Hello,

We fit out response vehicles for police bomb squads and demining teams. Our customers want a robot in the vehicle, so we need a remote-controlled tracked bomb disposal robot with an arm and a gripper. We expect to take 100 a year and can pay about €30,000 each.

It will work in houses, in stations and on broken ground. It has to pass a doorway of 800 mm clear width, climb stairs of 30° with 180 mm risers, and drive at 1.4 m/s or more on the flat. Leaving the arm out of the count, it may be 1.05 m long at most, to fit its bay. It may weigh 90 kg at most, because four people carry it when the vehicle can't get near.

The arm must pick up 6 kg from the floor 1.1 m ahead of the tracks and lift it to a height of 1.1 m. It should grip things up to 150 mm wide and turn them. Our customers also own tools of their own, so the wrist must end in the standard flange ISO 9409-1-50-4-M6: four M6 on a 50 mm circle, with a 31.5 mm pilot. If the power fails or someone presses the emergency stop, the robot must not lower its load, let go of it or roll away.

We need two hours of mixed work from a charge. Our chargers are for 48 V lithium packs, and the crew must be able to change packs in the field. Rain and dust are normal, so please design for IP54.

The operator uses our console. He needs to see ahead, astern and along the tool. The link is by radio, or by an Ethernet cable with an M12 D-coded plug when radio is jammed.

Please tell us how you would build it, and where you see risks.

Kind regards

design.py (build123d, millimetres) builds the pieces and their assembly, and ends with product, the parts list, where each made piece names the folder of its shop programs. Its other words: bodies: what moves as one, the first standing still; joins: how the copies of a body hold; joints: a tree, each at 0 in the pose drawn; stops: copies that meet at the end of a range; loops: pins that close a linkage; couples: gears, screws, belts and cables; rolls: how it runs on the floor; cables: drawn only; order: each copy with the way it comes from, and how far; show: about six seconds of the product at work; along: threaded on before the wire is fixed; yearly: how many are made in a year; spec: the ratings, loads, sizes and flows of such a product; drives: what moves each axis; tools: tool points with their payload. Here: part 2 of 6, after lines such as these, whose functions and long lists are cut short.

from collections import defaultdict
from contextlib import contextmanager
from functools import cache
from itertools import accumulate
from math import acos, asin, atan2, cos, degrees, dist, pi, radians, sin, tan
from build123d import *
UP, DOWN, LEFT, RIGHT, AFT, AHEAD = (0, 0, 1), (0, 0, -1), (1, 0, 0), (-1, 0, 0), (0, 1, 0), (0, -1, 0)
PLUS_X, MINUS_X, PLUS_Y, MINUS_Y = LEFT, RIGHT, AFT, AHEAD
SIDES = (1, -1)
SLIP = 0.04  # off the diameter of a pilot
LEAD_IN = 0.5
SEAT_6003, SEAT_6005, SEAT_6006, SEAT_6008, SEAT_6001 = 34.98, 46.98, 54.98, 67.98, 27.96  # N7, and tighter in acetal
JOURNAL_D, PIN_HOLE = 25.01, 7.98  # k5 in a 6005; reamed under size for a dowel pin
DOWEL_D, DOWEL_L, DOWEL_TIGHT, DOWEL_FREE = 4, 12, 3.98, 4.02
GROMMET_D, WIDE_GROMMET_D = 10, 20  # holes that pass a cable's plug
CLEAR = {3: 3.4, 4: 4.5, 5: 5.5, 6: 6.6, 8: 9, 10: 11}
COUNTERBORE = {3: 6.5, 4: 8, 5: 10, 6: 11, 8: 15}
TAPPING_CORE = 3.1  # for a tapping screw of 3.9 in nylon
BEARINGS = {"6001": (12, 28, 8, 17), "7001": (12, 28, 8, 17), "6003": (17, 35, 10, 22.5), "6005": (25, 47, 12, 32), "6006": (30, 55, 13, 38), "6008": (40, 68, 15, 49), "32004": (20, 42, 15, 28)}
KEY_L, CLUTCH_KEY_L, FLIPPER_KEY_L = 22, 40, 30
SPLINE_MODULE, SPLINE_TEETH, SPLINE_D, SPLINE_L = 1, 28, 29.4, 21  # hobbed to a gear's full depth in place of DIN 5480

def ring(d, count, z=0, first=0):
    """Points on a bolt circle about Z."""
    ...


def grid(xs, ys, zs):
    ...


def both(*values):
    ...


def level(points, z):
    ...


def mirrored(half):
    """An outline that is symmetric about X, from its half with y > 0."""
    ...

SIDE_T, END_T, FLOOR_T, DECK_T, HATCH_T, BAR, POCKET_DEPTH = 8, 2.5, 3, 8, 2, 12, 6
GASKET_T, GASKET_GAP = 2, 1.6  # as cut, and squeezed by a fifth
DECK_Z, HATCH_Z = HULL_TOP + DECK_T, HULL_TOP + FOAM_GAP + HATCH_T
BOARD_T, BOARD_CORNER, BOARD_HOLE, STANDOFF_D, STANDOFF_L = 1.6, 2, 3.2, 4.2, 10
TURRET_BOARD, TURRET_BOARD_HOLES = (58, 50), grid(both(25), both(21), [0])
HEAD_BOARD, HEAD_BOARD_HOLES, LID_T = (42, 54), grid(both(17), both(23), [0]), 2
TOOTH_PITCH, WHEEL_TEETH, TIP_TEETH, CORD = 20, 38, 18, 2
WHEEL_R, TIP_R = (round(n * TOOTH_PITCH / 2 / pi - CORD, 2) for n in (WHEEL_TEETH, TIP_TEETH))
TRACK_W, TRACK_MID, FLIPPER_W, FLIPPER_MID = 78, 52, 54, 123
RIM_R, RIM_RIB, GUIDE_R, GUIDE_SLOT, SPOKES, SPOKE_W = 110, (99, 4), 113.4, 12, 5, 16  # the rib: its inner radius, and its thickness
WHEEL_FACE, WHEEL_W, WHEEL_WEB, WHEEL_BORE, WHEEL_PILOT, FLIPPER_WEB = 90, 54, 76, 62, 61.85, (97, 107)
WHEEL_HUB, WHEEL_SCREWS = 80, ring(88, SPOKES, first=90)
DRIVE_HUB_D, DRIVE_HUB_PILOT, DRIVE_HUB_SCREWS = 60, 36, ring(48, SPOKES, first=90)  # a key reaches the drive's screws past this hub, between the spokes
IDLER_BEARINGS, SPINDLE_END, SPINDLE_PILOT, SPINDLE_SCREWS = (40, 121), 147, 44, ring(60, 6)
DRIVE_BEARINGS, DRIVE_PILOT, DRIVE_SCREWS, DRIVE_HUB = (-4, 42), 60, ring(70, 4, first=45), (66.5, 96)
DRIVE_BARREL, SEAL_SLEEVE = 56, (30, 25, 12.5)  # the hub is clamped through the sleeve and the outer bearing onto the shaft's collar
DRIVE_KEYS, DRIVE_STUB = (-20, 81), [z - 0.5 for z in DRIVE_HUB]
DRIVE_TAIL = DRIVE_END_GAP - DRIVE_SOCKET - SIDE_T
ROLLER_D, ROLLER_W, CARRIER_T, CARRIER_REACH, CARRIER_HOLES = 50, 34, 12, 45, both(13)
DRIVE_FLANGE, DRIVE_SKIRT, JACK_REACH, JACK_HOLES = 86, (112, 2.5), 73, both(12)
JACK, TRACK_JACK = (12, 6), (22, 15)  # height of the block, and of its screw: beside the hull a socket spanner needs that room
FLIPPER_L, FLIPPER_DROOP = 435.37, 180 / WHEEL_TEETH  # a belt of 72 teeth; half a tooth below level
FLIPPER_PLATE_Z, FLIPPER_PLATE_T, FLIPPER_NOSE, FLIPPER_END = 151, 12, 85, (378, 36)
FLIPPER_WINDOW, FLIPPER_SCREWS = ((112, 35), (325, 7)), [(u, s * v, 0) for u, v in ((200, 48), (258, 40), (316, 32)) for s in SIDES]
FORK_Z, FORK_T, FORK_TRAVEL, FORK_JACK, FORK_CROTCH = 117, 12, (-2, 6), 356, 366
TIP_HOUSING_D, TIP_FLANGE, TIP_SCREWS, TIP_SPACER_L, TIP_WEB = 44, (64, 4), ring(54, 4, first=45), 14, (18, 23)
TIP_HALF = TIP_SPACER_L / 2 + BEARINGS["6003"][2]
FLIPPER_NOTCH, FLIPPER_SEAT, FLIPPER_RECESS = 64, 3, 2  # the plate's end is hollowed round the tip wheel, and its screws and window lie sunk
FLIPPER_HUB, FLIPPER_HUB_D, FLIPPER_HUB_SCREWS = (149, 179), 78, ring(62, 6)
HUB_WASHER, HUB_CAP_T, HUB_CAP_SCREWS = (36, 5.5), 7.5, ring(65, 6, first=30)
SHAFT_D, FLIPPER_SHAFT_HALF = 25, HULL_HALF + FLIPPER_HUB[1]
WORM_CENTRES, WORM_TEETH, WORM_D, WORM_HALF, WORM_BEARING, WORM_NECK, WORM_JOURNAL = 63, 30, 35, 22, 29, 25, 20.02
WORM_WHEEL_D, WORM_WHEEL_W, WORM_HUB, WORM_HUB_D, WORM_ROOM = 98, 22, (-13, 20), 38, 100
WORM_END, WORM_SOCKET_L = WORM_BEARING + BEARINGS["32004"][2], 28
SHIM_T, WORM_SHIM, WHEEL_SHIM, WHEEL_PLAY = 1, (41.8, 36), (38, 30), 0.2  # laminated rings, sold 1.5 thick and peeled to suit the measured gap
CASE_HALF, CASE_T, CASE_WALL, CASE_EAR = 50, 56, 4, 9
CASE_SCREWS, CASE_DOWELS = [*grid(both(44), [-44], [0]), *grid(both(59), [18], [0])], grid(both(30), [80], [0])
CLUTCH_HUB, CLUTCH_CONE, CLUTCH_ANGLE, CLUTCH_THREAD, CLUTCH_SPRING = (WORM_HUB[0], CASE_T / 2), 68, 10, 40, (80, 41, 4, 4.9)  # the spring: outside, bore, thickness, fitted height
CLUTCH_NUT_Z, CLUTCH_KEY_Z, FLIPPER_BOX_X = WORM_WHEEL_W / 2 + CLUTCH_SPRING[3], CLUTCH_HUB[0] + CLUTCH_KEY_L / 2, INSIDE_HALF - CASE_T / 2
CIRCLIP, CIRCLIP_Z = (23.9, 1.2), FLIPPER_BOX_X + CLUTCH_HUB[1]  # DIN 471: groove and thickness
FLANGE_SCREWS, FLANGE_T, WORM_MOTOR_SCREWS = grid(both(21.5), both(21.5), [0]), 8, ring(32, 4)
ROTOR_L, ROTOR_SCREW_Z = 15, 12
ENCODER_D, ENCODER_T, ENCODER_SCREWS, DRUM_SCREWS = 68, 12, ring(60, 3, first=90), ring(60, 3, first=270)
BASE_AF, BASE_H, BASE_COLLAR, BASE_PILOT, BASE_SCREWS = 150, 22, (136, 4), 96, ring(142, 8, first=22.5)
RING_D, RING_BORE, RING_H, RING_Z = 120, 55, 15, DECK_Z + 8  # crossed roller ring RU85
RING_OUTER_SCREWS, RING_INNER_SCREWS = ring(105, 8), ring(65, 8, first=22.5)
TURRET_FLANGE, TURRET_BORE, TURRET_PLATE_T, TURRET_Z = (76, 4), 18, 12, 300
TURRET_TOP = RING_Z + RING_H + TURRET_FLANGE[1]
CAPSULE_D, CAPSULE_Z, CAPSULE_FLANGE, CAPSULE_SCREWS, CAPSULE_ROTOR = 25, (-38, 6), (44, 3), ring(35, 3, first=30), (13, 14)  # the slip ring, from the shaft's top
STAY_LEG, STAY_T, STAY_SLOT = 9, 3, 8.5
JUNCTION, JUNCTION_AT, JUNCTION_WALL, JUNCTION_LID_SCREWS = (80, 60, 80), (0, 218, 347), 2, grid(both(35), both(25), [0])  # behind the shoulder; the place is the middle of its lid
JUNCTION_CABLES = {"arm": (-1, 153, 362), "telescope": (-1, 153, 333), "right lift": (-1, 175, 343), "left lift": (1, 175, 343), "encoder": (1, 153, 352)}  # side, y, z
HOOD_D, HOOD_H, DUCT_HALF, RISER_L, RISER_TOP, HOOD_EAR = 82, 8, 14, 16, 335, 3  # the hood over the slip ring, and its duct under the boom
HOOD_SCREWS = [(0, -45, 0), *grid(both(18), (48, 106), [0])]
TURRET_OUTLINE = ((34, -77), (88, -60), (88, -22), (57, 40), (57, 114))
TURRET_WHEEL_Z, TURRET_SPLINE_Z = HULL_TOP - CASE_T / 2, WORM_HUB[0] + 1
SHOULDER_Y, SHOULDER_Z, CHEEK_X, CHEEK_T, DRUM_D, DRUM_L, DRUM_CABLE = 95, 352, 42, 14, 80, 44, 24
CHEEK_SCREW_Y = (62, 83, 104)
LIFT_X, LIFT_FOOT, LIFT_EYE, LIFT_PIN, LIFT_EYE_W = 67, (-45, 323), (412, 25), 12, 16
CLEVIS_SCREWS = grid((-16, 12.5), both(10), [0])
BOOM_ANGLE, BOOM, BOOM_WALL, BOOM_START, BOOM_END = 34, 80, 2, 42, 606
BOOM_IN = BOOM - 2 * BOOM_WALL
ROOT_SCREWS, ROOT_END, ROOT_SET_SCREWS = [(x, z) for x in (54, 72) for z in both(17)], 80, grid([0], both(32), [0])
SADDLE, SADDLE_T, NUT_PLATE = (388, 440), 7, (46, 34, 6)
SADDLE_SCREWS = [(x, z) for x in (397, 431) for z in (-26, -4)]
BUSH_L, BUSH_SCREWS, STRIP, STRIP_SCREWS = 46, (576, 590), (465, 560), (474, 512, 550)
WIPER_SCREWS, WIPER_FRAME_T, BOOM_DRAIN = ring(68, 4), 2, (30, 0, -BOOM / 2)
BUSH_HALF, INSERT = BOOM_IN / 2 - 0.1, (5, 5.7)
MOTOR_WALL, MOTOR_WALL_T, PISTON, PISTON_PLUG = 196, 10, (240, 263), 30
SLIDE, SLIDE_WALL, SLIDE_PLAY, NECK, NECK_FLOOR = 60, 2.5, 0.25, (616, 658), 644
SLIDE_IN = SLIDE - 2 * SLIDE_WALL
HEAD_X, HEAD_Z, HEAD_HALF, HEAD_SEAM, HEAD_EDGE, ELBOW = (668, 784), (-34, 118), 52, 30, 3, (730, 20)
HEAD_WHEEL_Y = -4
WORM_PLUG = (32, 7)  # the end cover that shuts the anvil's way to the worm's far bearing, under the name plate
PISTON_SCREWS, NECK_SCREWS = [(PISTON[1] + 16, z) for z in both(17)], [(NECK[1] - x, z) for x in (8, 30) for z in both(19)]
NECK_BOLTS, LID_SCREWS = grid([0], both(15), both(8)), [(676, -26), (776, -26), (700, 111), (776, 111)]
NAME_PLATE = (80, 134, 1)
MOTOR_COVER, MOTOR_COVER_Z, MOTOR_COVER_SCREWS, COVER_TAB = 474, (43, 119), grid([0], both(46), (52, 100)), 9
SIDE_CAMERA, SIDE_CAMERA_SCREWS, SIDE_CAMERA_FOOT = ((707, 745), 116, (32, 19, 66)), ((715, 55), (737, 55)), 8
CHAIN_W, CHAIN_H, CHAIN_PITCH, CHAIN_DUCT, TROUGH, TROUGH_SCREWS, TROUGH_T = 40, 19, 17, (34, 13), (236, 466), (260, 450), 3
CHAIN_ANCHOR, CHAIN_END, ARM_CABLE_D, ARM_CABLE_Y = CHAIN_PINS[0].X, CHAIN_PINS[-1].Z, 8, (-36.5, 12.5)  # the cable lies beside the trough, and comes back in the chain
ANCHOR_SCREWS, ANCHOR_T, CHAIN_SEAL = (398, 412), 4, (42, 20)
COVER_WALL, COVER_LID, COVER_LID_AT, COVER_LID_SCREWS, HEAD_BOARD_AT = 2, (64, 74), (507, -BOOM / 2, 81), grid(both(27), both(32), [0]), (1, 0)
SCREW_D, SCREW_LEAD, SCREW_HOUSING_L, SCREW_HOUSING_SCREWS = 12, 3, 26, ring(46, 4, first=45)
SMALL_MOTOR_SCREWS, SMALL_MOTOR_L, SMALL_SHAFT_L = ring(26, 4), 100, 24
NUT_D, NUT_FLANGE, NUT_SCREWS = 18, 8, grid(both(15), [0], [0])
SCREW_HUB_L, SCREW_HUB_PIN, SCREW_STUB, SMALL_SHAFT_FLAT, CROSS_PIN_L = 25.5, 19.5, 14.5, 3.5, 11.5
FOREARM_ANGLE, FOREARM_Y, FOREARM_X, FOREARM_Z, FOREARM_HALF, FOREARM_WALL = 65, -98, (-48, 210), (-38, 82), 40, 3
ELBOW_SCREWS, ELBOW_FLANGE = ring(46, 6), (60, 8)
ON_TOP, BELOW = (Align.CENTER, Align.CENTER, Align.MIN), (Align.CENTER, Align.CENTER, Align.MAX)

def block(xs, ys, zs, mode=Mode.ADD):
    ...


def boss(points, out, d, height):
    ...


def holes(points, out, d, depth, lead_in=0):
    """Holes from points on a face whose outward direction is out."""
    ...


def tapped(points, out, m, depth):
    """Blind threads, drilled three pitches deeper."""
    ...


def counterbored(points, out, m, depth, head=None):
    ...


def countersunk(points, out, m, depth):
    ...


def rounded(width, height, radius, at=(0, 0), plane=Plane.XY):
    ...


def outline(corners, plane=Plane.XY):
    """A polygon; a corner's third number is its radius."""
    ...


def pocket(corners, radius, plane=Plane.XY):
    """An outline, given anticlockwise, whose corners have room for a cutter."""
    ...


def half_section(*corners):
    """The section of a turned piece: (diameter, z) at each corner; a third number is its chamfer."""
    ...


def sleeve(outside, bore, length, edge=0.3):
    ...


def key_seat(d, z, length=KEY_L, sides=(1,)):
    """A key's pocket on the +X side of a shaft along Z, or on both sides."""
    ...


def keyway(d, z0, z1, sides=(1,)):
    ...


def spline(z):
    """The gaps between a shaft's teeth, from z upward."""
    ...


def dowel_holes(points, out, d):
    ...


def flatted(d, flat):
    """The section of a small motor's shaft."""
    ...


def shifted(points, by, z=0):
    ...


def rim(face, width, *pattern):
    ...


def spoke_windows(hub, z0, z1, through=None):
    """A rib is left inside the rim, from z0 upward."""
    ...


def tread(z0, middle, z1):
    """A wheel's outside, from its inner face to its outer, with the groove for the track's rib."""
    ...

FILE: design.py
def make_flipper_wheel():
    width, seat, (back, web) = FLIPPER_W - 2, IDLER_BEARINGS[1], FLIPPER_WEB
    with BuildPart() as part:
        revolve(half_section(*tread(back, FLIPPER_MID, back + width), (2 * RIM_R, back + width), (2 * RIM_R, web), (76, web), (76, seat + 15), (SEAT_6008, seat + 15, LEAD_IN), (SEAT_6008, seat), (WHEEL_BORE, seat),
                             (WHEEL_BORE, back), (56, back), (56, WHEEL_FACE - 4), (WHEEL_PILOT, WHEEL_FACE - 4, LEAD_IN), (WHEEL_PILOT, WHEEL_FACE), (100, WHEEL_FACE), (100, back)), Axis.Z)
        spoke_windows(WHEEL_HUB, back, web, WHEEL_FACE)
        rim(back + width, width, WHEEL_R, WHEEL_TEETH, 90)
        holes(level(WHEEL_SCREWS, web), UP, CLEAR[6], web - WHEEL_FACE)
    return part.part


def make_tip_wheel():
    """z = 0 is the middle of the flipper's track."""
    back, face, (low, high) = FORK_T / 2 + 2, FLIPPER_W / 2 - 1, TIP_WEB
    with BuildPart() as part:
        revolve(half_section((17, TIP_HALF, 0.3), (22, TIP_HALF), (22, low), (95, low), (95, back), (2 * TIP_R, back), (2 * TIP_R, face), (95, face), (95, high), (17, high, 0.3)), Axis.Z)
        rim(face, face - back, TIP_R, TIP_TEETH, 0)
        holes(ring(66, 6, high), UP, 22, high - low)
    return part.part


def make_tip_axle():
    head, end = -TIP_WEB[1], TIP_WEB[1] - 0.5
    with BuildPart() as part:
        revolve(half_section((0, head - 3), (28, head - 3, LEAD_IN), (28, head), (17 - 0.01, head), (17 - 0.01, end, LEAD_IN), (0, end)), Axis.Z)
        holes([(0, 0, head - 3)], DOWN, 11, 20)
        tapped([(0, 0, end)], UP, 8, 17)
    return part.part


def make_tip_housing():
    """Its shoulder lies between two bearings, and is a tenth narrower than their spacer: it locates the wheel both ways without preload."""
    pilot, seat, shoulder, (flange, thick) = TIP_HOUSING_D - SLIP, FORK_T / 2, TIP_SPACER_L / 2 - 0.05, TIP_FLANGE
    with BuildPart() as part:
        revolve(half_section((SEAT_6003, -TIP_HALF, LEAD_IN), (pilot, -TIP_HALF, LEAD_IN), (pilot, seat), (flange, seat), (flange, seat + thick, LEAD_IN), (42, seat + thick), (42, TIP_HALF, LEAD_IN),
                             (SEAT_6003, TIP_HALF, LEAD_IN), (SEAT_6003, shoulder), (31, shoulder), (31, -shoulder), (SEAT_6003, -shoulder)), Axis.Z)
        holes(level(TIP_SCREWS, seat), DOWN, CLEAR[4], thick)
    return part.part


def make_tip_spacer():
    return sleeve(22, 17.2, TIP_SPACER_L)


def make_end_washer():
    with BuildPart() as part:
        revolve(half_section((CLEAR[8], 0), (31, 0, 0.3), (31, 3, LEAD_IN), (CLEAR[8], 3)), Axis.Z)
    return part.part


def make_spindle():
    thread = IDLER_BEARINGS[1] + 15
    with BuildPart() as part:
        revolve(half_section((35, -6, LEAD_IN), (SPINDLE_PILOT - SLIP, -6, LEAD_IN), (SPINDLE_PILOT - SLIP, 0), (76, 0, LEAD_IN), (76, 8, LEAD_IN), (47, 8), (47, IDLER_BEARINGS[0]),
                             (40, IDLER_BEARINGS[0]), (40, thread - 1), (37.6, thread - 1), (37.6, thread + 1.5), (40, thread + 1.5), (40, SPINDLE_END, 1),
                             (28, SPINDLE_END, LEAD_IN), (28, SPINDLE_END - 20), (26, SPINDLE_END - 20), (26, 21), (28, 21), (28, 1), (35, 1)), Axis.Z)
        holes(level(SPINDLE_SCREWS, 8), UP, CLEAR[6], 8)
    return part.part


def make_spindle_spacer():
    return sleeve(44.5, 40.2, IDLER_BEARINGS[1] - IDLER_BEARINGS[0] - 15)


def make_drive_housing():
    """Its pilot ends short of the side's inner face, and takes the motor's; the skirt covers the side's window wherever the drive stands."""
    back, shoulder, (skirt, thin) = 1 - SIDE_T, DRIVE_BEARINGS[1] + 12, DRIVE_SKIRT
    with BuildPart() as part:
        revolve(half_section((SEAT_6005, back, LEAD_IN), (DRIVE_PILOT - SLIP, back, LEAD_IN), (DRIVE_PILOT - SLIP, 0), (skirt, 0), (skirt, thin, LEAD_IN), (DRIVE_FLANGE, thin), (DRIVE_FLANGE, 8, LEAD_IN),
                             (DRIVE_BARREL, 8), (DRIVE_BARREL, shoulder + 10, LEAD_IN), (40, shoulder + 10, LEAD_IN), (40, shoulder + 3), (36, shoulder + 3), (36, shoulder), (SEAT_6005, shoulder)), Axis.Z)
        holes(level(DRIVE_SCREWS, 8), UP, CLEAR[6], 8)
    return part.part


def make_drive_shaft():
    (inner, outer), (step, end) = DRIVE_BEARINGS, DRIVE_STUB
    with BuildPart() as part:
        revolve(half_section((0, DRIVE_TAIL), (20 - 0.02, DRIVE_TAIL, LEAD_IN), (20 - 0.02, inner), (JOURNAL_D, inner, LEAD_IN), (JOURNAL_D, inner + 12), (30, inner + 12), (30, outer), (JOURNAL_D, outer),
                             (JOURNAL_D, step, LEAD_IN), (22 - 0.02, step), (22 - 0.02, end, LEAD_IN), (0, end)), Axis.Z)
        holes([(0, 0, DRIVE_TAIL)], DOWN, 9, 90)
        key_seat(20, DRIVE_KEYS[0])
        key_seat(22, DRIVE_KEYS[1])
        tapped([(0, 0, end)], UP, 8, 19)
    return part.part


def make_drive_hub():
    (back, face), pilot = DRIVE_HUB, DRIVE_HUB_PILOT - SLIP
    with BuildPart() as part:
        revolve(half_section((22, back, LEAD_IN), (pilot, back, LEAD_IN), (pilot, WHEEL_FACE), (DRIVE_HUB_D, WHEEL_FACE), (DRIVE_HUB_D, face, LEAD_IN), (22, face, LEAD_IN)), Axis.Z)
        keyway(22, back, face)
        holes(level(DRIVE_HUB_SCREWS, face), UP, CLEAR[6], face - WHEEL_FACE)
    return part.part


def make_roller():
    half = ROLLER_W / 2
    with BuildPart() as part:
        revolve(half_section((SEAT_6001, -half, LEAD_IN), (ROLLER_D, -half, 1), (ROLLER_D, half, 1), (SEAT_6001, half, LEAD_IN), (SEAT_6001, half - 8),
                             (23, half - 8), (23, 8 - half), (SEAT_6001, 8 - half)), Axis.Z)
    return part.part


def make_roller_axle():
    shoulder, end = TRACK_MID - ROLLER_W / 2, TRACK_MID + ROLLER_W / 2
    with BuildPart() as part:
        revolve(half_section((8.4, CARRIER_T), (24, CARRIER_T, LEAD_IN), (24, CARRIER_T + 4), (16, CARRIER_T + 12), (16, shoulder), (12, shoulder), (12, end, 0.3), (8.4, end)), Axis.Z)
    return part.part


def make_roller_carrier():
    """The roller is at the origin."""
    with BuildPart() as part:
        extrude(outline([(-13, 13, 10), (13, 13, 10), (21, 6 - CARRIER_REACH, 20), (21, -8 - CARRIER_REACH, 6), (-21, -8 - CARRIER_REACH, 6), (-21, 6 - CARRIER_REACH, 20)]), CARRIER_T)
        holes(grid(CARRIER_HOLES, [-CARRIER_REACH], [0]), DOWN, CLEAR[6], CARRIER_T)
        holes([(0, 0, 0)], DOWN, 8, CARRIER_T)
        holes([(0, -27, 0)], DOWN, 15, CARRIER_T)
    return part.part


def jack_block(height, axis):
    with BuildPart() as part:
        block(both(19), both(BAR / 2), (0, height))
        holes(grid(JACK_HOLES, [0], [height]), UP, CLEAR[5], height)
        holes([(0, BAR / 2, axis)], PLUS_Y, 6, BAR)
    return part.part


def make_jack_block():
    return jack_block(*JACK)


def make_track_jack_block():
    return jack_block(*TRACK_JACK)


def make_flipper_shaft():
    with BuildPart() as part:
        Cylinder(SHAFT_D / 2, 2 * FLIPPER_SHAFT_HALF)
        revolve(half_section((CIRCLIP[0], CIRCLIP_Z), (SHAFT_D, CIRCLIP_Z), (SHAFT_D, CIRCLIP_Z + CIRCLIP[1] + 0.1), (CIRCLIP[0], CIRCLIP_Z + CIRCLIP[1] + 0.1)), Axis.Z, mode=Mode.SUBTRACT)
        key_seat(SHAFT_D, FLIPPER_BOX_X + CLUTCH_KEY_Z, CLUTCH_KEY_L, SIDES)
        for s in SIDES:
            key_seat(SHAFT_D, s * FLIPPER_SHAFT_HALF, 2 * FLIPPER_KEY_L, SIDES)
            tapped([(0, 0, s * FLIPPER_SHAFT_HALF)], (0, 0, s), 8, 17)
    return part.part


def make_flipper_hub():
    back, face = FLIPPER_HUB
    flange = FLIPPER_PLATE_Z + FLIPPER_PLATE_T
    with BuildPart() as part:
        revolve(half_section((SHAFT_D + 0.02, back, LEAD_IN), (SPINDLE_PILOT - SLIP, back, LEAD_IN), (SPINDLE_PILOT - SLIP, flange), (FLIPPER_HUB_D, flange), (FLIPPER_HUB_D, face, 0.3),
                             (SHAFT_D + 0.02, face, LEAD_IN)), Axis.Z)
        keyway(SHAFT_D, back, face, SIDES)
        holes(level(FLIPPER_HUB_SCREWS, flange), DOWN, 6, face - flange)
        tapped(level(HUB_CAP_SCREWS, face), UP, 3, 7)
    return part.part


def make_hub_washer():
    d, thick = HUB_WASHER
    with BuildPart() as part:
        revolve(half_section((CLEAR[8], 0), (d, 0, 0.3), (d, thick, LEAD_IN), (CLEAR[8], thick)), Axis.Z)
        countersunk([(0, 0, thick)], UP, 8, thick)
    return part.part


def make_hub_cap():
    room = HUB_WASHER[1] + 0.3
    with BuildPart() as part:
        revolve(half_section((56, 0), (FLIPPER_HUB_D, 0, 0.3), (FLIPPER_HUB_D, HUB_CAP_T, 2.5), (0, HUB_CAP_T), (0, room), (56, room)), Axis.Z)
        countersunk(level(HUB_CAP_SCREWS, HUB_CAP_T), UP, 3, HUB_CAP_T)
    return part.part


def make_flipper_plate():
    (start, wide), (end, narrow) = FLIPPER_WINDOW
    with BuildPart() as part:
        with BuildSketch():
            reach, bearing = dist((0, 0), FLIPPER_END), atan2(FLIPPER_END[1], FLIPPER_END[0])
            touch = bearing + acos(FLIPPER_NOSE / reach)
            Circle(FLIPPER_NOSE)
            add(outline(mirrored([(FLIPPER_NOSE * cos(touch), FLIPPER_NOSE * sin(touch)), (*FLIPPER_END, 4)])))
            with Locations((FLIPPER_L, 0)):
                Circle(FLIPPER_NOTCH, mode=Mode.SUBTRACT)
        extrude(amount=FLIPPER_PLATE_T)
        extrude(outline(mirrored([(start - 14, wide + 10, 12), (end + 22, narrow + 8, 12)]), Plane.XY.offset(FLIPPER_PLATE_T)), -FLIPPER_RECESS, mode=Mode.SUBTRACT)
        extrude(outline(mirrored([(start, wide, 5), (end, narrow, 5)])), FLIPPER_PLATE_T, mode=Mode.SUBTRACT)
        for width, depth in ((CLEAR[5], FLIPPER_PLATE_T), (COUNTERBORE[5], FLIPPER_SEAT)):
            with BuildSketch(Plane.XY.offset(FLIPPER_PLATE_T)), Locations(*shifted(FLIPPER_SCREWS, (sum(FORK_TRAVEL) / 2, 0))):
                SlotCenterToCenter(FORK_TRAVEL[1] - FORK_TRAVEL[0], width)
            extrude(amount=-depth, mode=Mode.SUBTRACT)
        with BuildSketch() as nose:  # it carries nothing, and is hollow
            Circle(FLIPPER_NOSE - 4)
            Circle(FLIPPER_HUB_D / 2 + 3, mode=Mode.SUBTRACT)
            add(outline(mirrored([(-10, 38), (40, FLIPPER_NOSE), (FLIPPER_NOSE, FLIPPER_NOSE)])), mode=Mode.SUBTRACT)
            fillet(nose.vertices(), 7)
        extrude(amount=FLIPPER_PLATE_T - 2, mode=Mode.SUBTRACT)
        extrude(outline(mirrored([(52, 16, 7), (start - 20, wide, 7)])), FLIPPER_PLATE_T - 2, mode=Mode.SUBTRACT)
        tapped(grid([FORK_JACK], JACK_HOLES, [0]), DOWN, 5, 7)
        holes([(0, 0, FLIPPER_PLATE_T)], UP, SPINDLE_PILOT, FLIPPER_PLATE_T, LEAD_IN)
        countersunk(FLIPPER_HUB_SCREWS, DOWN, 6, FLIPPER_PLATE_T)
    return part.part


def make_flipper_fork():
    nose = TIP_FLANGE[0] / 2
    with BuildPart() as part:
        extrude(outline(mirrored([(FLIPPER_L + nose, nose, nose - 1), (316, 40, 30), (190, 57, 7), (190, 42, 7), (330, 23, 30), (FORK_CROTCH, 23, 6)])), FORK_T)
        extrude(rounded(26, 42, 9, (FLIPPER_L - 45, 0)), FORK_T, mode=Mode.SUBTRACT)
        holes([(FLIPPER_L, 0, FORK_T)], UP, TIP_HOUSING_D, FORK_T, LEAD_IN)
        holes(shifted(TIP_SCREWS, (FLIPPER_L, 0)), DOWN, 4, FORK_T)
        holes(FLIPPER_SCREWS, DOWN, 5, FORK_T)
    return part.part


def make_fork_spacer():
    return sleeve(14, CLEAR[5], FLIPPER_PLATE_Z - FORK_Z - FORK_T)


# ---------------------------------------------------------------- worm set


def cone_d(z):
    """The diameter of the clutch's cone."""
    return CLUTCH_CONE + 2 * (WORM_WHEEL_W / 2 - z) * tan(radians(CLUTCH_ANGLE))


def make_clutch_hub():
    """The disc spring presses the flippers' wheel onto its cone with 18 kN, so that it slips at 450 N m."""
    (back, end), bore, low, high = CLUTCH_HUB, SHAFT_D + 0.02, -WORM_WHEEL_W / 2, WORM_WHEEL_W / 2 - 1
    with BuildPart() as part:
        revolve(half_section((bore, back, LEAD_IN), (36, back), (36, low), (cone_d(low), low), (cone_d(high), high), (CLUTCH_THREAD, high), (CLUTCH_THREAD, 14), (37.6, 14), (37.6, 16.5),
                             (CLUTCH_THREAD, 16.5), (CLUTCH_THREAD, end, 1), (bore, end, LEAD_IN)), Axis.Z)
        with BuildSketch(Plane.XY.offset(low)):
            Circle(CLUTCH_CONE / 2 - 2.5)
            Circle(CLUTCH_THREAD / 2, mode=Mode.SUBTRACT)
        extrude(amount=14, mode=Mode.SUBTRACT)
        keyway(SHAFT_D, back, end, SIDES)
    return part.part


def on_worm_end(x):
    return [(x, WORM_CENTRES + p[0], p[1]) for p in FLANGE_SCREWS]


def make_worm_case():
    half, floor, waist = CASE_T / 2, WORM_HUB[0] - 1, CASE_HALF - 13
    with BuildPart() as part:
        with BuildSketch(mode=Mode.PRIVATE) as body:
            Circle(WORM_ROOM / 2 + CASE_WALL)
            with Locations((0, WORM_CENTRES + half)):
                Rectangle(2 * CASE_HALF, WORM_CENTRES + half, align=(Align.CENTER, Align.MAX))
        with BuildSketch(Plane.XY.offset(floor - CASE_WALL)) as walls:
            add(body.sketch)
            fillet(walls.vertices().filter_by_position(Axis.Y, 1, WORM_CENTRES), 12)
        extrude(amount=half - floor + CASE_WALL)
        with BuildSketch(Plane.XY.offset(half - CASE_EAR)) as ears:
            add(body.sketch)
            for x, y, _ in CASE_SCREWS:
                bar((0, max(y, 0)), (x, y), 13)
            with Locations(*CASE_SCREWS):
                Circle(6.5)
            blended(ears, 4.1)
        extrude(amount=CASE_EAR)
        with BuildSketch(Plane.XY.offset(-half)) as ends, Locations(*((x, WORM_CENTRES) for x in both((CASE_HALF + waist) / 2))):
            Rectangle(CASE_HALF - waist, CASE_T)
        extrude(amount=half)
        with BuildSketch(Plane.XY.offset(CASE_WALL - half)) as sump:
            add(ends.sketch_local)
            bar((-waist, WORM_CENTRES), (waist, WORM_CENTRES), 30)
            blended(sump, 6.5)
        extrude(amount=half)
        boss([(0, 0, 0)], DOWN, ENCODER_D + 2, half)
        holes([(0, 0, half)], UP, WORM_ROOM, half - floor)
        holes([(0, 0, floor)], UP, SEAT_6005, 11, LEAD_IN)
        holes([(0, 0, -half)], DOWN, 39, half)
        for s in SIDES:
            holes([(s * CASE_HALF, WORM_CENTRES, 0)], (s, 0, 0), 42, 2 * CASE_HALF, LEAD_IN)
            tapped(on_worm_end(s * CASE_HALF), (s, 0, 0), 4, 9)
        holes(level(CASE_SCREWS, half), UP, CLEAR[6], CASE_EAR)
        dowel_holes(level(CASE_DOWELS, half), UP, DOWEL_TIGHT)
        tapped(level([*ENCODER_SCREWS, *DRUM_SCREWS], -half), DOWN, 3, 9)
    return part.part


def worm_cover(thick, shim=0):
    """z = 0 lies on the case; the spigot reaches the bearing's outer ring, or the shim on it."""
    spigot = CASE_HALF - WORM_END - shim
    extrude(rounded(CASE_T, CASE_T, 7), thick)
    boss([(0, 0, 0)], DOWN, 42 - SLIP, spigot)
    holes([(0, 0, -spigot)], DOWN, 33, 1)
    holes(FLANGE_SCREWS, DOWN, CLEAR[4], thick)


def make_worm_cap():
    with BuildPart() as part:
        worm_cover(4)
    return part.part


def make_motor_flange():
    with BuildPart() as part:
        worm_cover(FLANGE_T, SHIM_T)
        holes([(0, 0, FLANGE_T)], UP, 22, 20, LEAD_IN)
        counterbored(level(WORM_MOTOR_SCREWS, WORM_END - CASE_HALF), DOWN, 4, 20, 9)
    return part.part


# ---------------------------------------------------------------- turret


def make_turret_base():
    seat = RING_Z - DECK_Z
    with BuildPart() as part:
        with BuildSketch():
            RegularPolygon(BASE_AF / 2, 8, major_radius=False, rotation=22.5)
        extrude(amount=BASE_H - BASE_COLLAR[1])
        boss([(0, 0, 0)], UP, BASE_COLLAR[0], BASE_H)
        with BuildSketch(), PolarLocations(BASE_AF / 2 - 7.5, len(BASE_SCREWS)):
            SlotOverall(38, 9, rotation=90)
        extrude(amount=14, mode=Mode.SUBTRACT)
        boss([(0, 0, 0)], DOWN, BASE_PILOT - SLIP, 3)
        holes([(0, 0, BASE_H)], UP, RING_D + 0.04, BASE_H - seat, LEAD_IN)
        holes([(0, 0, BASE_H)], UP, 90, BASE_H + 3)
        holes(RING_OUTER_SCREWS, DOWN, 5, seat)
        tapped(BASE_SCREWS, DOWN, 5, 13)
    return part.part


def make_turret_shaft():
    """z = 0 is the middle of its worm wheel. Only the roller ring locates it endwise: it slides in the wheel and in the lower bearing."""
    top, end = TURRET_TOP - TURRET_WHEEL_Z, -CASE_T / 2 - ENCODER_T - 7
    flange, capsule, low, shoulder = top - TURRET_FLANGE[1], top + CAPSULE_Z[0] - 0.5, TURRET_SPLINE_Z, WORM_HUB[1] + SHIM_T + WHEEL_PLAY
    journal, collar = SHAFT_D - 0.02, WHEEL_SHIM[1] - 0.2
    with BuildPart() as part:
        revolve(half_section((TURRET_BORE, end, LEAD_IN), (journal, end, LEAD_IN), (journal, low), (SPLINE_D, low, 1), (SPLINE_D, low + SPLINE_L), (SHAFT_D, low + SPLINE_L), (SHAFT_D, shoulder - 0.6),
                             (collar, shoulder - 0.6), (collar, shoulder), (36, shoulder), (36, flange - 14), (RING_BORE - SLIP, flange - 6), (RING_BORE - SLIP, flange), (TURRET_FLANGE[0] - SLIP, flange),
                             (TURRET_FLANGE[0] - SLIP, top, LEAD_IN), (CAPSULE_D + 0.2, top, LEAD_IN), (CAPSULE_D + 0.2, capsule), (TURRET_BORE, capsule)), Axis.Z)
        spline(low)
        holes(level(RING_INNER_SCREWS, top), UP, CLEAR[5], TURRET_FLANGE[1])
        tapped([(y, -x, top) for x, y, _ in CAPSULE_SCREWS], UP, 3, 7)
    return part.part


STAY_Z = TURRET_WHEEL_Z - CASE_T / 2 - ENCODER_T - STAY_LEG - STAY_T
ROTOR_END = TURRET_TOP + CAPSULE_Z[0] - CAPSULE_ROTOR[1]


def make_slip_ring_stay():
    """It stands in the turret shaft's bore, holds the slip ring's rotor still by its lug, and takes its two leads through the slot."""
    length = ROTOR_END + CAPSULE_ROTOR[1] - 2 - STAY_Z
    with BuildPart() as part:
        Cylinder(ENCODER_D / 2 + 1, STAY_T, align=ON_TOP)
        Cylinder(TURRET_BORE / 2 - 0.5, length, align=ON_TOP)
        boss(DRUM_SCREWS, UP, 8, STAY_T + STAY_LEG)
        holes([(0, 0, 0)], DOWN, CAPSULE_ROTOR[0] + 0.3, length, 1.5)
        block((0, ENCODER_D), both(STAY_SLOT / 2), (0, length), Mode.SUBTRACT)
        holes(DRUM_SCREWS, DOWN, CLEAR[3], STAY_T + STAY_LEG)
    return part.part


def cheek_screws(z):
    return grid(both(CHEEK_X + CHEEK_T / 2), CHEEK_SCREW_Y, [z])


def clevis_screws(z):
    return [(s * (LIFT_X + x), LIFT_FOOT[0] + y, z) for s in SIDES for x, y, _ in CLEVIS_SCREWS]


def make_turret_plate():
    """z = 0 is its top."""
    with BuildPart() as part:
        half = [(x, y, 10) for x, y in TURRET_OUTLINE[:-1]] + [(*TURRET_OUTLINE[-1], 3)]
        extrude(outline([*half, *((-x, y, r) for x, y, r in reversed(half))]), -TURRET_PLATE_T)
        holes([(0, 0, -TURRET_PLATE_T)], DOWN, TURRET_FLANGE[0], RING_Z + RING_H + TURRET_FLANGE[1] - TURRET_Z + TURRET_PLATE_T, LEAD_IN)
        holes([(0, 0, 0)], UP, 46, TURRET_PLATE_T, 2)
        tapped(HOOD_SCREWS, UP, 3, 6)
        counterbored(RING_INNER_SCREWS, UP, 5, TURRET_PLATE_T, 5)
        counterbored(cheek_screws(-TURRET_PLATE_T), DOWN, 6, TURRET_PLATE_T)
        counterbored(clevis_screws(-TURRET_PLATE_T), DOWN, 5, TURRET_PLATE_T)
    return part.part

def junction_cable(name):
    """Where a cable passes the junction box's wall, and the way out."""
    s, y, z = JUNCTION_CABLES[name]
    return (s * JUNCTION[0] / 2, y, z), (s, 0, 0)


def make_junction_box():
    """Hood and duct are open below, and are laid over the slip ring's leads; the riser passes their plugs, and its heel leans on the turret plate's edge."""
    (width, height, length), (_, rear, middle), edge = JUNCTION, JUNCTION_AT, TURRET_OUTLINE[-1][1]
    lid_screws = [(x, rear, middle + z) for x, z, _ in JUNCTION_LID_SCREWS]
    with BuildPart() as part:
        boss(level(HOOD_SCREWS, TURRET_Z), UP, 11, HOOD_EAR)
        block(both(DUCT_HALF), (edge, edge + RISER_L), (TURRET_Z - 8, TURRET_Z))
        for wall, mode in ((0, Mode.ADD), (JUNCTION_WALL, Mode.SUBTRACT)):
            with Locations((0, 0, TURRET_Z)):
                Cylinder(HOOD_D / 2 - wall, HOOD_H - wall, align=ON_TOP, mode=mode)
            duct = [(0, TURRET_Z), (edge + RISER_L - wall, TURRET_Z), (edge + RISER_L - wall, middle - height / 2 + wall), (rear - length + 9, middle - height / 2 + wall),
                    (rear - length + 9, RISER_TOP - wall), (edge + wall, RISER_TOP - wall, 8 - wall), (edge + wall, TURRET_Z + HOOD_H - wall, 8 + wall), (0, TURRET_Z + HOOD_H - wall)]
            extrude(outline(duct, Plane.YZ), DUCT_HALF - wall, both=True, mode=mode)
            extrude(rounded(width - 2 * wall, height - 2 * wall, 4 - wall, (0, middle), Plane.XZ.offset(-rear)), length - wall, mode=mode)
        holes(level(HOOD_SCREWS, TURRET_Z), DOWN, CLEAR[3], HOOD_EAR)
        boss(lid_screws, AHEAD, 9.6, 14)
        holes(lid_screws, AFT, TAPPING_CORE, 14)
        for point, out in map(junction_cable, JUNCTION_CABLES):
            holes([point], out, WIDE_GROMMET_D, JUNCTION_WALL)
    return part.part


def board_lid(size, screws, standoffs):
    with BuildPart() as part:
        extrude(rounded(*size, 4), LID_T)
        holes(screws, DOWN, CLEAR[4], LID_T)
        holes(standoffs, DOWN, STANDOFF_D, LID_T)
    return part.part


def make_junction_lid():
    return board_lid(JUNCTION[:2], JUNCTION_LID_SCREWS, TURRET_BOARD_HOLES)


def cheek(s):
    """The shoulder's axis is Z, and z = 0 the inner face; s x runs rearward."""
    foot, r = TURRET_Z - SHOULDER_Z, DRUM_D / 2
    with BuildPart() as part:
        with BuildSketch():
            Circle(r)
            add(outline([(-s * 43, foot), (s * 19, foot), (s * 19, 12 - r), (0, 0), (-s * r * cos(0.06), r * sin(0.06))]))
            fillet(vertices().sort_by_distance((s * 19, 5 - r, 0))[0], 9)
        extrude(amount=CHEEK_T)
        holes([(0, 0, CHEEK_T)], UP, SEAT_6005, 12, LEAD_IN)
        holes([(0, 0, CHEEK_T)], UP, 40, CHEEK_T)
        tapped(level([*ENCODER_SCREWS, *DRUM_SCREWS], CHEEK_T), UP, 3, 9)
        tapped([(s * (y - SHOULDER_Y), foot, CHEEK_T / 2) for y in CHEEK_SCREW_Y], MINUS_Y, 6, 12)
    return part.part


def make_left_cheek():
    return cheek(1)


def make_right_cheek():
    return cheek(-1)


def make_shoulder_pin():
    with BuildPart() as part:
        left, right = CHEEK_X + CHEEK_T + ENCODER_T + 7, -CHEEK_X - CHEEK_T
        revolve(half_section((19, right, LEAD_IN), (JOURNAL_D, right, LEAD_IN), (JOURNAL_D, left, LEAD_IN), (19, left, LEAD_IN)), Axis.Z)
    return part.part


def make_shoulder_spacer():
    return sleeve(31, SHAFT_D + 0.1, CHEEK_X + 2 - BOOM / 2)


def make_shoulder_drum():
    bore = DRUM_D - 5
    with BuildPart() as part:
        beads = [corner for z in (5, 11) for corner in ((DRUM_D, z), (DRUM_D - 2, z), (DRUM_D - 2, z + 3), (DRUM_D, z + 3))]
        revolve(half_section((bore, 0), (DRUM_D, 0), *beads, (DRUM_D, DRUM_L), (0, DRUM_L), (0, DRUM_L - 2.5), (50, DRUM_L - 2.5), (50, DRUM_L - 7), (bore, DRUM_L - 7)), Axis.Z)
        fillet(part.edges().filter_by(GeomType.CIRCLE).group_by(Axis.Z)[-1], 5)
        counterbored(level(DRUM_SCREWS, DRUM_L), UP, 3, 7, 4)
        holes([(DRUM_D / 2, 0, DRUM_CABLE)], PLUS_X, GROMMET_D, 8)
    return part.part


def make_shoulder_cap():
    with BuildPart() as part:
        revolve(half_section((36, 0), (ENCODER_D + 2, 0), (ENCODER_D + 2, 4, 1), (0, 4), (0, 1.5), (36, 1.5)), Axis.Z)
        holes(level(ENCODER_SCREWS, 4), UP, CLEAR[3], 4)
    return part.part


def make_lift_clevis():
    """The pin's axis is X, which points outward; z = 0 is on the turret plate."""
    rise, half = LIFT_FOOT[1] - TURRET_Z, LIFT_EYE_W / 2 + 0.25
    with BuildPart() as part:
        block((-23, 25 - half), both(15), (0, rise + 13))
        chamfer(part.edges().filter_by(Axis.X).group_by(Axis.Z)[-1], 8)
        block(both(half), both(15), (4, rise + 13), Mode.SUBTRACT)
        holes([(25 - half, 0, rise)], PLUS_X, LIFT_PIN, 17, LEAD_IN)
        holes([(0, 0, rise)], PLUS_X, 10, 23)
        tapped(CLEVIS_SCREWS, DOWN, 5, 11)
    return part.part


# ---------------------------------------------------------------- boom


def flanks(points, half, middle=0):
    """The points (x, z) on both side walls, with the way out of each."""
    return [([(x, middle + s * half, z) for x, z in points], (0, s, 0)) for s in SIDES]


def box_tube(xs, half, zs, wall):
    block(xs, both(half), zs)
    block(xs, both(half - wall), (min(zs) + wall, max(zs) - wall), Mode.SUBTRACT)


WALL_SCREWS = [(MOTOR_WALL + MOTOR_WALL_T / 2, z) for z in both(26)]
BOOM_CABLE = (20, 0, 24)  # in the root's fork, where the telescope's cable comes round the shoulder pin


def make_boom_tube():
    half = BOOM / 2
    with BuildPart() as part:
        box_tube((BOOM_START, BOOM_END), half, both(half), BOOM_WALL)
        for points, out in flanks([*ROOT_SCREWS, *SADDLE_SCREWS], half):
            holes(points, out, CLEAR[5], BOOM_WALL)
        for points, out in flanks([*WALL_SCREWS, *((x, 0) for x in BUSH_SCREWS)], half):
            holes(points, out, CLEAR[4], BOOM_WALL)
        holes(grid([*BUSH_SCREWS, *STRIP_SCREWS], [0], [-half]), DOWN, CLEAR[4], BOOM_WALL)
        holes(grid([*TROUGH_SCREWS, *ANCHOR_SCREWS], [0], [half]), UP, 3, BOOM_WALL)
    return part.part


def make_boom_root():
    half, plug = BOOM / 2, BOOM_IN / 2 - 0.1
    with BuildPart() as part:
        block((0, BOOM_START), both(half), both(half))
        boss([(0, -half, 0)], PLUS_Y, BOOM, BOOM)
        block((BOOM_START, ROOT_END), both(plug), both(plug))
        extrude(rounded(59, 69, 11, plane=Plane.YZ.offset(ROOT_END)), 24 - ROOT_END, mode=Mode.SUBTRACT)
        block((-half, BOOM_CABLE[0]), both(24), both(half), Mode.SUBTRACT)
        for s in SIDES:
            holes([(0, s * half, 0)], (0, s, 0), SHAFT_D + SLIP, BOOM, LEAD_IN)
            with BuildSketch(Plane.XZ.offset(s * half)) as hollow:  # behind the cheek
                SlotArc(Edge.make_circle(28.5, start_angle=122, end_angle=300), 17)
            extrude(hollow.sketch, -s * 13, mode=Mode.SUBTRACT)
        for points, out in flanks(ROOT_SCREWS, plug):
            holes(points, out, 5, plug - 14)
        holes(level(ROOT_SET_SCREWS, half), UP, 8, half)
        holes([BOOM_DRAIN], DOWN, 5, half)
        holes([BOOM_CABLE], MINUS_X, GROMMET_D, 5)
    return part.part


def make_saddle():
    half, (x0, x1) = BOOM / 2 + 0.1, SADDLE
    outside, top, face = BOOM / 2 + SADDLE_T, LIFT_EYE[1] + 19, LIFT_X - LIFT_EYE_W / 2 - 0.25
    with BuildPart() as part:
        extrude(outline([(x0, -outside), (x1, -outside), (x1, top, 24), (x0, top, 24)], Plane.XZ), outside, both=True)
        for points, out in flanks([LIFT_EYE], outside):
            boss(points, out, 28, face - outside)
        block((x0, x1), both(half), (-half, top), Mode.SUBTRACT)
        for points, out in flanks([LIFT_EYE], face):
            holes(points, out, 10, face)
        for points, out in flanks(SADDLE_SCREWS, outside):
            holes(points, out, CLEAR[5], SADDLE_T)
    return part.part


NUT_PLATE_AT = tuple(sum(v) / len(v) for v in zip(*SADDLE_SCREWS))


def make_nut_plate():
    """It lies inside the boom's wall, and takes the saddle's screws."""
    with BuildPart() as part:
        Box(*NUT_PLATE)
        holes([(x - NUT_PLATE_AT[0], z - NUT_PLATE_AT[1], NUT_PLATE[2] / 2) for x, z in SADDLE_SCREWS], UP, 5, NUT_PLATE[2])
    return part.part


BUSH_SEATS = [*flanks([(x, 0) for x in BUSH_SCREWS], BUSH_HALF), (grid(BUSH_SCREWS, [0], [-BUSH_HALF]), DOWN)]
STRIP_SEATS = [(grid(STRIP_SCREWS, [0], [-BOOM_IN / 2]), DOWN)]


def make_boom_bush():
    with BuildPart() as part:
        block((BOOM_END - BUSH_L, BOOM_END), both(BUSH_HALF), both(BUSH_HALF))
        block((BOOM_END - BUSH_L, BOOM_END), both(SLIDE / 2 + SLIDE_PLAY), both(SLIDE / 2 + SLIDE_PLAY), Mode.SUBTRACT)
        holes(grid([BOOM_END], both(SLIDE / 2 - 3), both(SLIDE / 2 - 3)), PLUS_X, 11, BUSH_L)
        for points, out in BUSH_SEATS:
            holes(points, out, INSERT[0], BUSH_HALF - SLIDE / 2)
        tapped([(BOOM_END, y, z) for y, z, _ in WIPER_SCREWS], PLUS_X, 3, 8)
    return part.part


def mouth_frame(opening, thick):
    with BuildPart() as part:
        extrude(rounded(BOOM, BOOM, 2), thick)
        block(both(opening / 2), both(opening / 2), (0, thick), Mode.SUBTRACT)
        holes(WIPER_SCREWS, DOWN, CLEAR[3], thick)
    return part.part


def make_boom_wiper():
    return mouth_frame(SLIDE - 0.4, GASKET_T)


def make_wiper_frame():
    return mouth_frame(SLIDE + 1, WIPER_FRAME_T)


def make_stop_strip():
    with BuildPart() as part:
        block(STRIP, both(12), (-BOOM_IN / 2, -SLIDE / 2 - SLIDE_PLAY))
        holes(*STRIP_SEATS[0], INSERT[0], 8)
    return part.part


def motor_wall_holes():
    """A small gearmotor on z = 0, and the screw housing on the other face."""
    holes([(0, 0, 0)], DOWN, 18, MOTOR_WALL_T, LEAD_IN)
    counterbored(level(SMALL_MOTOR_SCREWS, MOTOR_WALL_T), UP, 3, MOTOR_WALL_T, 4)
    holes(SCREW_HOUSING_SCREWS, DOWN, 4, MOTOR_WALL_T)


def make_motor_wall():
    half = BOOM_IN / 2 - 0.1
    with BuildPart() as part:
        extrude(rounded(2 * half, 2 * half, 4), MOTOR_WALL_T)
        motor_wall_holes()
        for s in SIDES:
            tapped([(s * half, y, MOTOR_WALL_T / 2) for _, y in WALL_SCREWS], (s, 0, 0), 4, 12)
    return part.part


def make_screw_housing():
    with BuildPart() as part:
        revolve(half_section((28, 0, LEAD_IN), (55, 0, 0.3), (55, 5, LEAD_IN), (36, 5), (36, SCREW_HOUSING_L, LEAD_IN), (22, SCREW_HOUSING_L), (22, 22), (28, 22)), Axis.Z)
        holes(level(SCREW_HOUSING_SCREWS, 5), UP, CLEAR[4], 5)
    return part.part


def make_screw_hub():
    """Its collar lies between the two thrust bearings; its bore takes the flatted ends of motor and lead screw."""
    with BuildPart() as part:
        revolve(half_section((0, 0), (SCREW_D, 0, 0.3), (SCREW_D, 8), (16, 8), (16, 14), (SCREW_D, 14), (SCREW_D, SCREW_HUB_L, 0.3), (0, SCREW_HUB_L)), Axis.Z)
        extrude(flatted(8, SMALL_SHAFT_FLAT), SCREW_HUB_L, mode=Mode.SUBTRACT)
        holes([(0, SCREW_D / 2, SCREW_HUB_PIN)], PLUS_Y, 3, SCREW_D)
    return part.part


def make_piston():
    """Its lower half passes between the nut plates, and a groove passes the trough's screws."""
    half, waist, step = BOOM_IN / 2 - SLIDE_PLAY, SLIDE / 2, NUT_PLATE_AT[1] + NUT_PLATE[1] / 2 + 6
    side = [(waist, -half, 3), (waist, step, 5.5), (half, step, 1), (half, half, 3)]
    with BuildPart() as part:
        extrude(outline([*side, *((-y, z, r) for y, z, r in reversed(side))], Plane.YZ.offset(PISTON[0])), PISTON[1] - PISTON[0])
        holes([(PISTON[1], 0, half + 7.5)], PLUS_X, 18, PISTON[1] - PISTON[0])
        extrude(rounded(SLIDE_IN - 0.2, SLIDE_IN - 0.2, 3, plane=Plane.YZ.offset(PISTON[1])), PISTON_PLUG)
        holes([(PISTON[0], 0, 0)], MINUS_X, NUT_D, PISTON[1] - PISTON[0] + PISTON_PLUG, LEAD_IN)
        holes([(PISTON[1] + PISTON_PLUG, 0, 0)], PLUS_X, 36, PISTON_PLUG + 4)
        holes(grid([PISTON[0]], both(17), both(23)), MINUS_X, 18, 17)
        tapped([(PISTON[0], p[0], 0) for p in NUT_SCREWS], MINUS_X, 4, 14)
        for points, out in flanks(PISTON_SCREWS, SLIDE_IN / 2 - 0.1):
            tapped(points, out, 4, 11)
    return part.part


def make_slide_tube():
    half = SLIDE / 2
    with BuildPart() as part:
        box_tube((PISTON[1], HEAD_X[0]), half, both(half), SLIDE_WALL)
        for points, out in flanks(PISTON_SCREWS, half):
            countersunk(points, out, 4, SLIDE_WALL)
        for points, out in flanks(NECK_SCREWS, half):
            holes(points, out, CLEAR[5], SLIDE_WALL)
    return part.part


def make_neck():
    with BuildPart() as part:
        extrude(rounded(SLIDE_IN - 0.2, SLIDE_IN - 0.2, 3, plane=Plane.YZ.offset(NECK[0])), NECK[1] - NECK[0])
        for size in ((49, 28), (24, 48)):
            extrude(rounded(*size, 6, plane=Plane.YZ.offset(NECK[0])), NECK_FLOOR - NECK[0], mode=Mode.SUBTRACT)
        holes([(NECK[1], y, z) for _, y, z in NECK_BOLTS], PLUS_X, CLEAR[6], NECK[1] - NECK_FLOOR)
        for points, out in flanks(NECK_SCREWS, SLIDE_IN / 2 - 0.1):
            tapped(points, out, 5, 11)
    return part.part


HEAD_WORM, HEAD_RECESS = (ELBOW[0] - CASE_HALF, HEAD_WHEEL_Y, ELBOW[1] + WORM_CENTRES), 3
HEAD_HUB = (HEAD_WHEEL_Y - WORM_HUB[1], HEAD_WHEEL_Y - WORM_HUB[0])
HEAD_BEARINGS = (HEAD_HUB[0] - BEARINGS["6006"][2], HEAD_HUB[1] + ROTOR_L)  # each has its shoulder on the outer side
ELBOW_SPLINE_Z = HEAD_HUB[1] - 0.5 - SPLINE_L
HEAD_CABLE = (HEAD_X[0], 16, 49.5)  # the way of the encoder's cable
HEAD_POCKETS = (  # in the face toward the forearm, with their depths
    (((695, 56), (781, 56), (781, 115), (695, 115)), 23), (((672, -31), (704, -31), (694, -10), (694, 44), (672, 44)), 23),
    (((671, 57), (720, 57), (720, 115), (681, 115), (681, 95), (671, 95)), 16))
HEAD_WELLS, SEAM_POCKET = ((680, -22), (773.5, -23.5)), ((695, 62), (714, 74), (746, 74), (781, 46), (781, 105), (769, 105), (769, 115.5), (707, 115.5), (707, 105), (695, 105))
LID_POCKET = ((690, 57), (712, 73), (748, 73), (781, 44), (781, 104), (769, 104), (769, 115), (707, 115), (707, 104), (680, 104), (680, 95), (671, 95), (671, 57))
at_elbow = lambda y: [(ELBOW[0], y, ELBOW[1])]


def make_head():
    floor = HEAD_HUB[0] - 1
    with BuildPart() as part:
        block(HEAD_X, (-HEAD_HALF, HEAD_SEAM), HEAD_Z)
        fillet(part.edges().filter_by(Axis.Y).group_by(Axis.X)[-1], HEAD_EDGE)
        block((NECK[1], HEAD_X[0]), both(SLIDE_IN / 2 - 0.1), both(SLIDE_IN / 2 - 0.1))
        holes(at_elbow(HEAD_SEAM), PLUS_Y, WORM_ROOM, HEAD_SEAM - floor)
        holes(at_elbow(floor), PLUS_Y, SEAT_6006, floor - HEAD_BEARINGS[0], LEAD_IN)
        holes(at_elbow(-HEAD_HALF), MINUS_Y, ELBOW_FLANGE[0] + 3, HEAD_RECESS)
        holes(at_elbow(HEAD_RECESS - HEAD_HALF), MINUS_Y, 47, 7, LEAD_IN)
        holes(at_elbow(-HEAD_HALF), MINUS_Y, 44, HEAD_HALF)
        extrude(rounded(CASE_T + 2, CASE_T + 2, 7, HEAD_WORM[1:], Plane.YZ.offset(HEAD_X[0])), HEAD_WORM[0] - HEAD_X[0], mode=Mode.SUBTRACT)
        holes([HEAD_WORM], MINUS_X, 42, CASE_HALF + WORM_END, LEAD_IN)
        holes([HEAD_WORM], MINUS_X, 33, CASE_HALF + WORM_END + 1)
        holes([(HEAD_X[1], *HEAD_WORM[1:])], PLUS_X, WORM_PLUG[0], HEAD_X[1] - ELBOW[0] - WORM_END, LEAD_IN)
        tapped([(HEAD_WORM[0], HEAD_WORM[1] + p[0], HEAD_WORM[2] + p[1]) for p in FLANGE_SCREWS], MINUS_X, 4, 9)
        tapped([(NECK[1], y, z) for _, y, z in NECK_BOLTS], MINUS_X, 6, 13)
        tapped([(HEAD_X[0], y, z) for _, y, z in MOTOR_COVER_SCREWS if y < 0], MINUS_X, 3, 8)
        tapped([(x, HEAD_SEAM, z) for x, z in LID_SCREWS], PLUS_Y, 5, 10)
        for corners, depth in HEAD_POCKETS:
            extrude(pocket(corners, 5.5, Plane.XZ.offset(HEAD_HALF)), -depth, mode=Mode.SUBTRACT)
        holes([(x, -HEAD_HALF, z) for x, z in HEAD_WELLS], MINUS_Y, 15, 62)
        with BuildSketch(Plane.XZ.offset(HEAD_HALF)) as hollow, Locations(ELBOW):
            SlotArc(Edge.make_circle(42.5, start_angle=240, end_angle=392), 15)
        extrude(hollow.sketch, -23, mode=Mode.SUBTRACT)
        extrude(pocket(SEAM_POCKET, 4.5, Plane.XZ.offset(-HEAD_SEAM)), 10, mode=Mode.SUBTRACT)
        extrude(rounded(48, 9.2, 4.5, (734, 110.6), Plane.XZ.offset(-HEAD_SEAM)), 44, mode=Mode.SUBTRACT)
        holes([HEAD_CABLE], MINUS_X, 6, 26)
    return part.part


def head_encoder_screws(y):
    return [(ELBOW[0] + p[0], y, ELBOW[1] + p[1]) for p in ENCODER_SCREWS]


def make_head_lid():
    with BuildPart() as part:
        block(HEAD_X, (HEAD_SEAM, HEAD_HALF), HEAD_Z)
        fillet(part.edges().filter_by(Axis.Y).group_by(Axis.X)[-1], HEAD_EDGE)
        boss(at_elbow(HEAD_SEAM), MINUS_Y, WORM_ROOM - SLIP, 4)
        boss(at_elbow(HEAD_SEAM), MINUS_Y, ENCODER_D, HEAD_SEAM - HEAD_BEARINGS[1] + 2)
        holes(at_elbow(HEAD_BEARINGS[1] - 2), MINUS_Y, SEAT_6005, 14, LEAD_IN)
        holes(at_elbow(HEAD_HALF), PLUS_Y, 47, 4, LEAD_IN)
        holes(at_elbow(HEAD_HALF), PLUS_Y, 40, HEAD_HALF)
        extrude(pocket(LID_POCKET, 4.5, Plane.XZ.offset(-HEAD_SEAM)), -19.5, mode=Mode.SUBTRACT)
        with BuildSketch(Plane.XZ.offset(4 - HEAD_SEAM)) as hollow, Locations(ELBOW):
            SlotArc(Edge.make_circle(41, start_angle=145, end_angle=395), 13)
        extrude(hollow.sketch, -22, mode=Mode.SUBTRACT)
        tapped(head_encoder_screws(HEAD_BEARINGS[1] - 2), MINUS_Y, 3, 9)
        counterbored([(x, HEAD_HALF, z) for x, z in LID_SCREWS], PLUS_Y, 5, HEAD_HALF - HEAD_SEAM)
        tapped([(x, HEAD_HALF, z) for x, z in SIDE_CAMERA_SCREWS], PLUS_Y, 4, 10)
        tapped([(HEAD_X[0], y, z) for _, y, z in MOTOR_COVER_SCREWS if y > 0], MINUS_X, 3, 8)
    return part.part


def make_name_plate():
    with BuildPart() as part:
        extrude(rounded(*NAME_PLATE[:2], 3), NAME_PLATE[2])
    return part.part


def make_elbow_shaft():
    """z is the boom's y."""
    back, end, teeth = FOREARM_Y + FOREARM_HALF, HEAD_BEARINGS[1] + 11.5, ELBOW_SPLINE_Z
    face = back + ELBOW_FLANGE[1]
    with BuildPart() as part:
        revolve(half_section((0, back - 3), (30 - SLIP, back - 3, LEAD_IN), (30 - SLIP, back), (ELBOW_FLANGE[0], back), (ELBOW_FLANGE[0], face, LEAD_IN), (36, face), (36, HEAD_BEARINGS[0], 1),
                             (30, HEAD_BEARINGS[0]), (30, HEAD_HUB[0] - 0.5), (SHAFT_D, HEAD_HUB[0] - 0.5), (SHAFT_D, teeth), (SPLINE_D, teeth), (SPLINE_D, teeth + SPLINE_L, 1),
                             (SHAFT_D, teeth + SPLINE_L), (SHAFT_D, end, LEAD_IN), (0, end)), Axis.Z)
        holes([(0, 0, back - 3)], DOWN, 22, 26)
        holes([(0, 0, back - 3)], DOWN, 14, 66)
        spline(teeth)
        holes(level(ELBOW_SCREWS, back), DOWN, 6, ELBOW_FLANGE[1])
        tapped([(0, 0, end)], UP, 8, 19)
    return part.part


def make_motor_cover():
    (z0, z1), x1, half, (lid_x, _, lid_z) = MOTOR_COVER_Z, HEAD_X[0], BOOM / 2, COVER_LID_AT
    lid_screws = [(lid_x + x, -half, lid_z + z) for x, z, _ in COVER_LID_SCREWS]
    with BuildPart() as part:
        extrude(outline([(MOTOR_COVER, z0), (x1, z0), (x1, z1), (MOTOR_COVER, z1, 2)], Plane.XZ), half, both=True)
        for _, y, z in MOTOR_COVER_SCREWS:
            block((x1 - COVER_TAB, x1), (y - 7 * (y > 0) - 5 * (y < 0), y + 5 * (y > 0) + 7 * (y < 0)), (z - 6, z + 6))
        block((MOTOR_COVER + 2 * COVER_WALL, x1), both(half - COVER_WALL), (z0 + COVER_WALL, z1 - COVER_WALL), Mode.SUBTRACT)
        holes([(x1, y, z) for _, y, z in MOTOR_COVER_SCREWS], PLUS_X, CLEAR[3], COVER_TAB)
        boss(CHAIN_SCREWS, PLUS_X, 10, 12)
        boss(lid_screws, PLUS_Y, 9, 13)
        extrude(rounded(*CHAIN_DUCT, 4, (0, CHAIN_END), Plane.YZ.offset(MOTOR_COVER)), 2 * COVER_WALL, mode=Mode.SUBTRACT)
        extrude(rounded(CHAIN_SEAL[0] + 1, CHAIN_SEAL[1] + 1, 3, (0, CHAIN_END), Plane.YZ.offset(MOTOR_COVER)), GASKET_GAP, mode=Mode.SUBTRACT)
        extrude(rounded(HEAD_BOARD[0] + 1.6, HEAD_BOARD[1] + 1.6, 3, (lid_x + HEAD_BOARD_AT[0], lid_z), Plane.XZ.offset(half)), -14, mode=Mode.SUBTRACT)
        holes(CHAIN_SCREWS, MINUS_X, TAPPING_CORE, 12)
        holes(lid_screws, MINUS_Y, TAPPING_CORE, 13)
        for (x, z), d in COVER_CABLES:
            holes([(x, half, z)], PLUS_Y, d, COVER_WALL)
    return part.part


def make_cover_lid():
    return board_lid(COVER_LID, COVER_LID_SCREWS, shifted(HEAD_BOARD_HOLES, HEAD_BOARD_AT))


def make_chain_seal():
    """Under the chain's bracket; it is slit with a knife, to go round the arm cable."""
    with BuildPart() as part:
        extrude(rounded(*CHAIN_SEAL, 3), GASKET_T)
        holes([(ARM_CABLE_Y[1], 0, 0)], DOWN, ARM_CABLE_D, GASKET_T)
    return part.part


COVER_CABLES = (((574, 64), WIDE_GROMMET_D), ((646, 66), GROMMET_D))  # the forearm's cable, and the side camera's
CHAIN_SCREWS = grid([MOTOR_COVER], both(CHAIN_W / 2 + 6), [CHAIN_END])
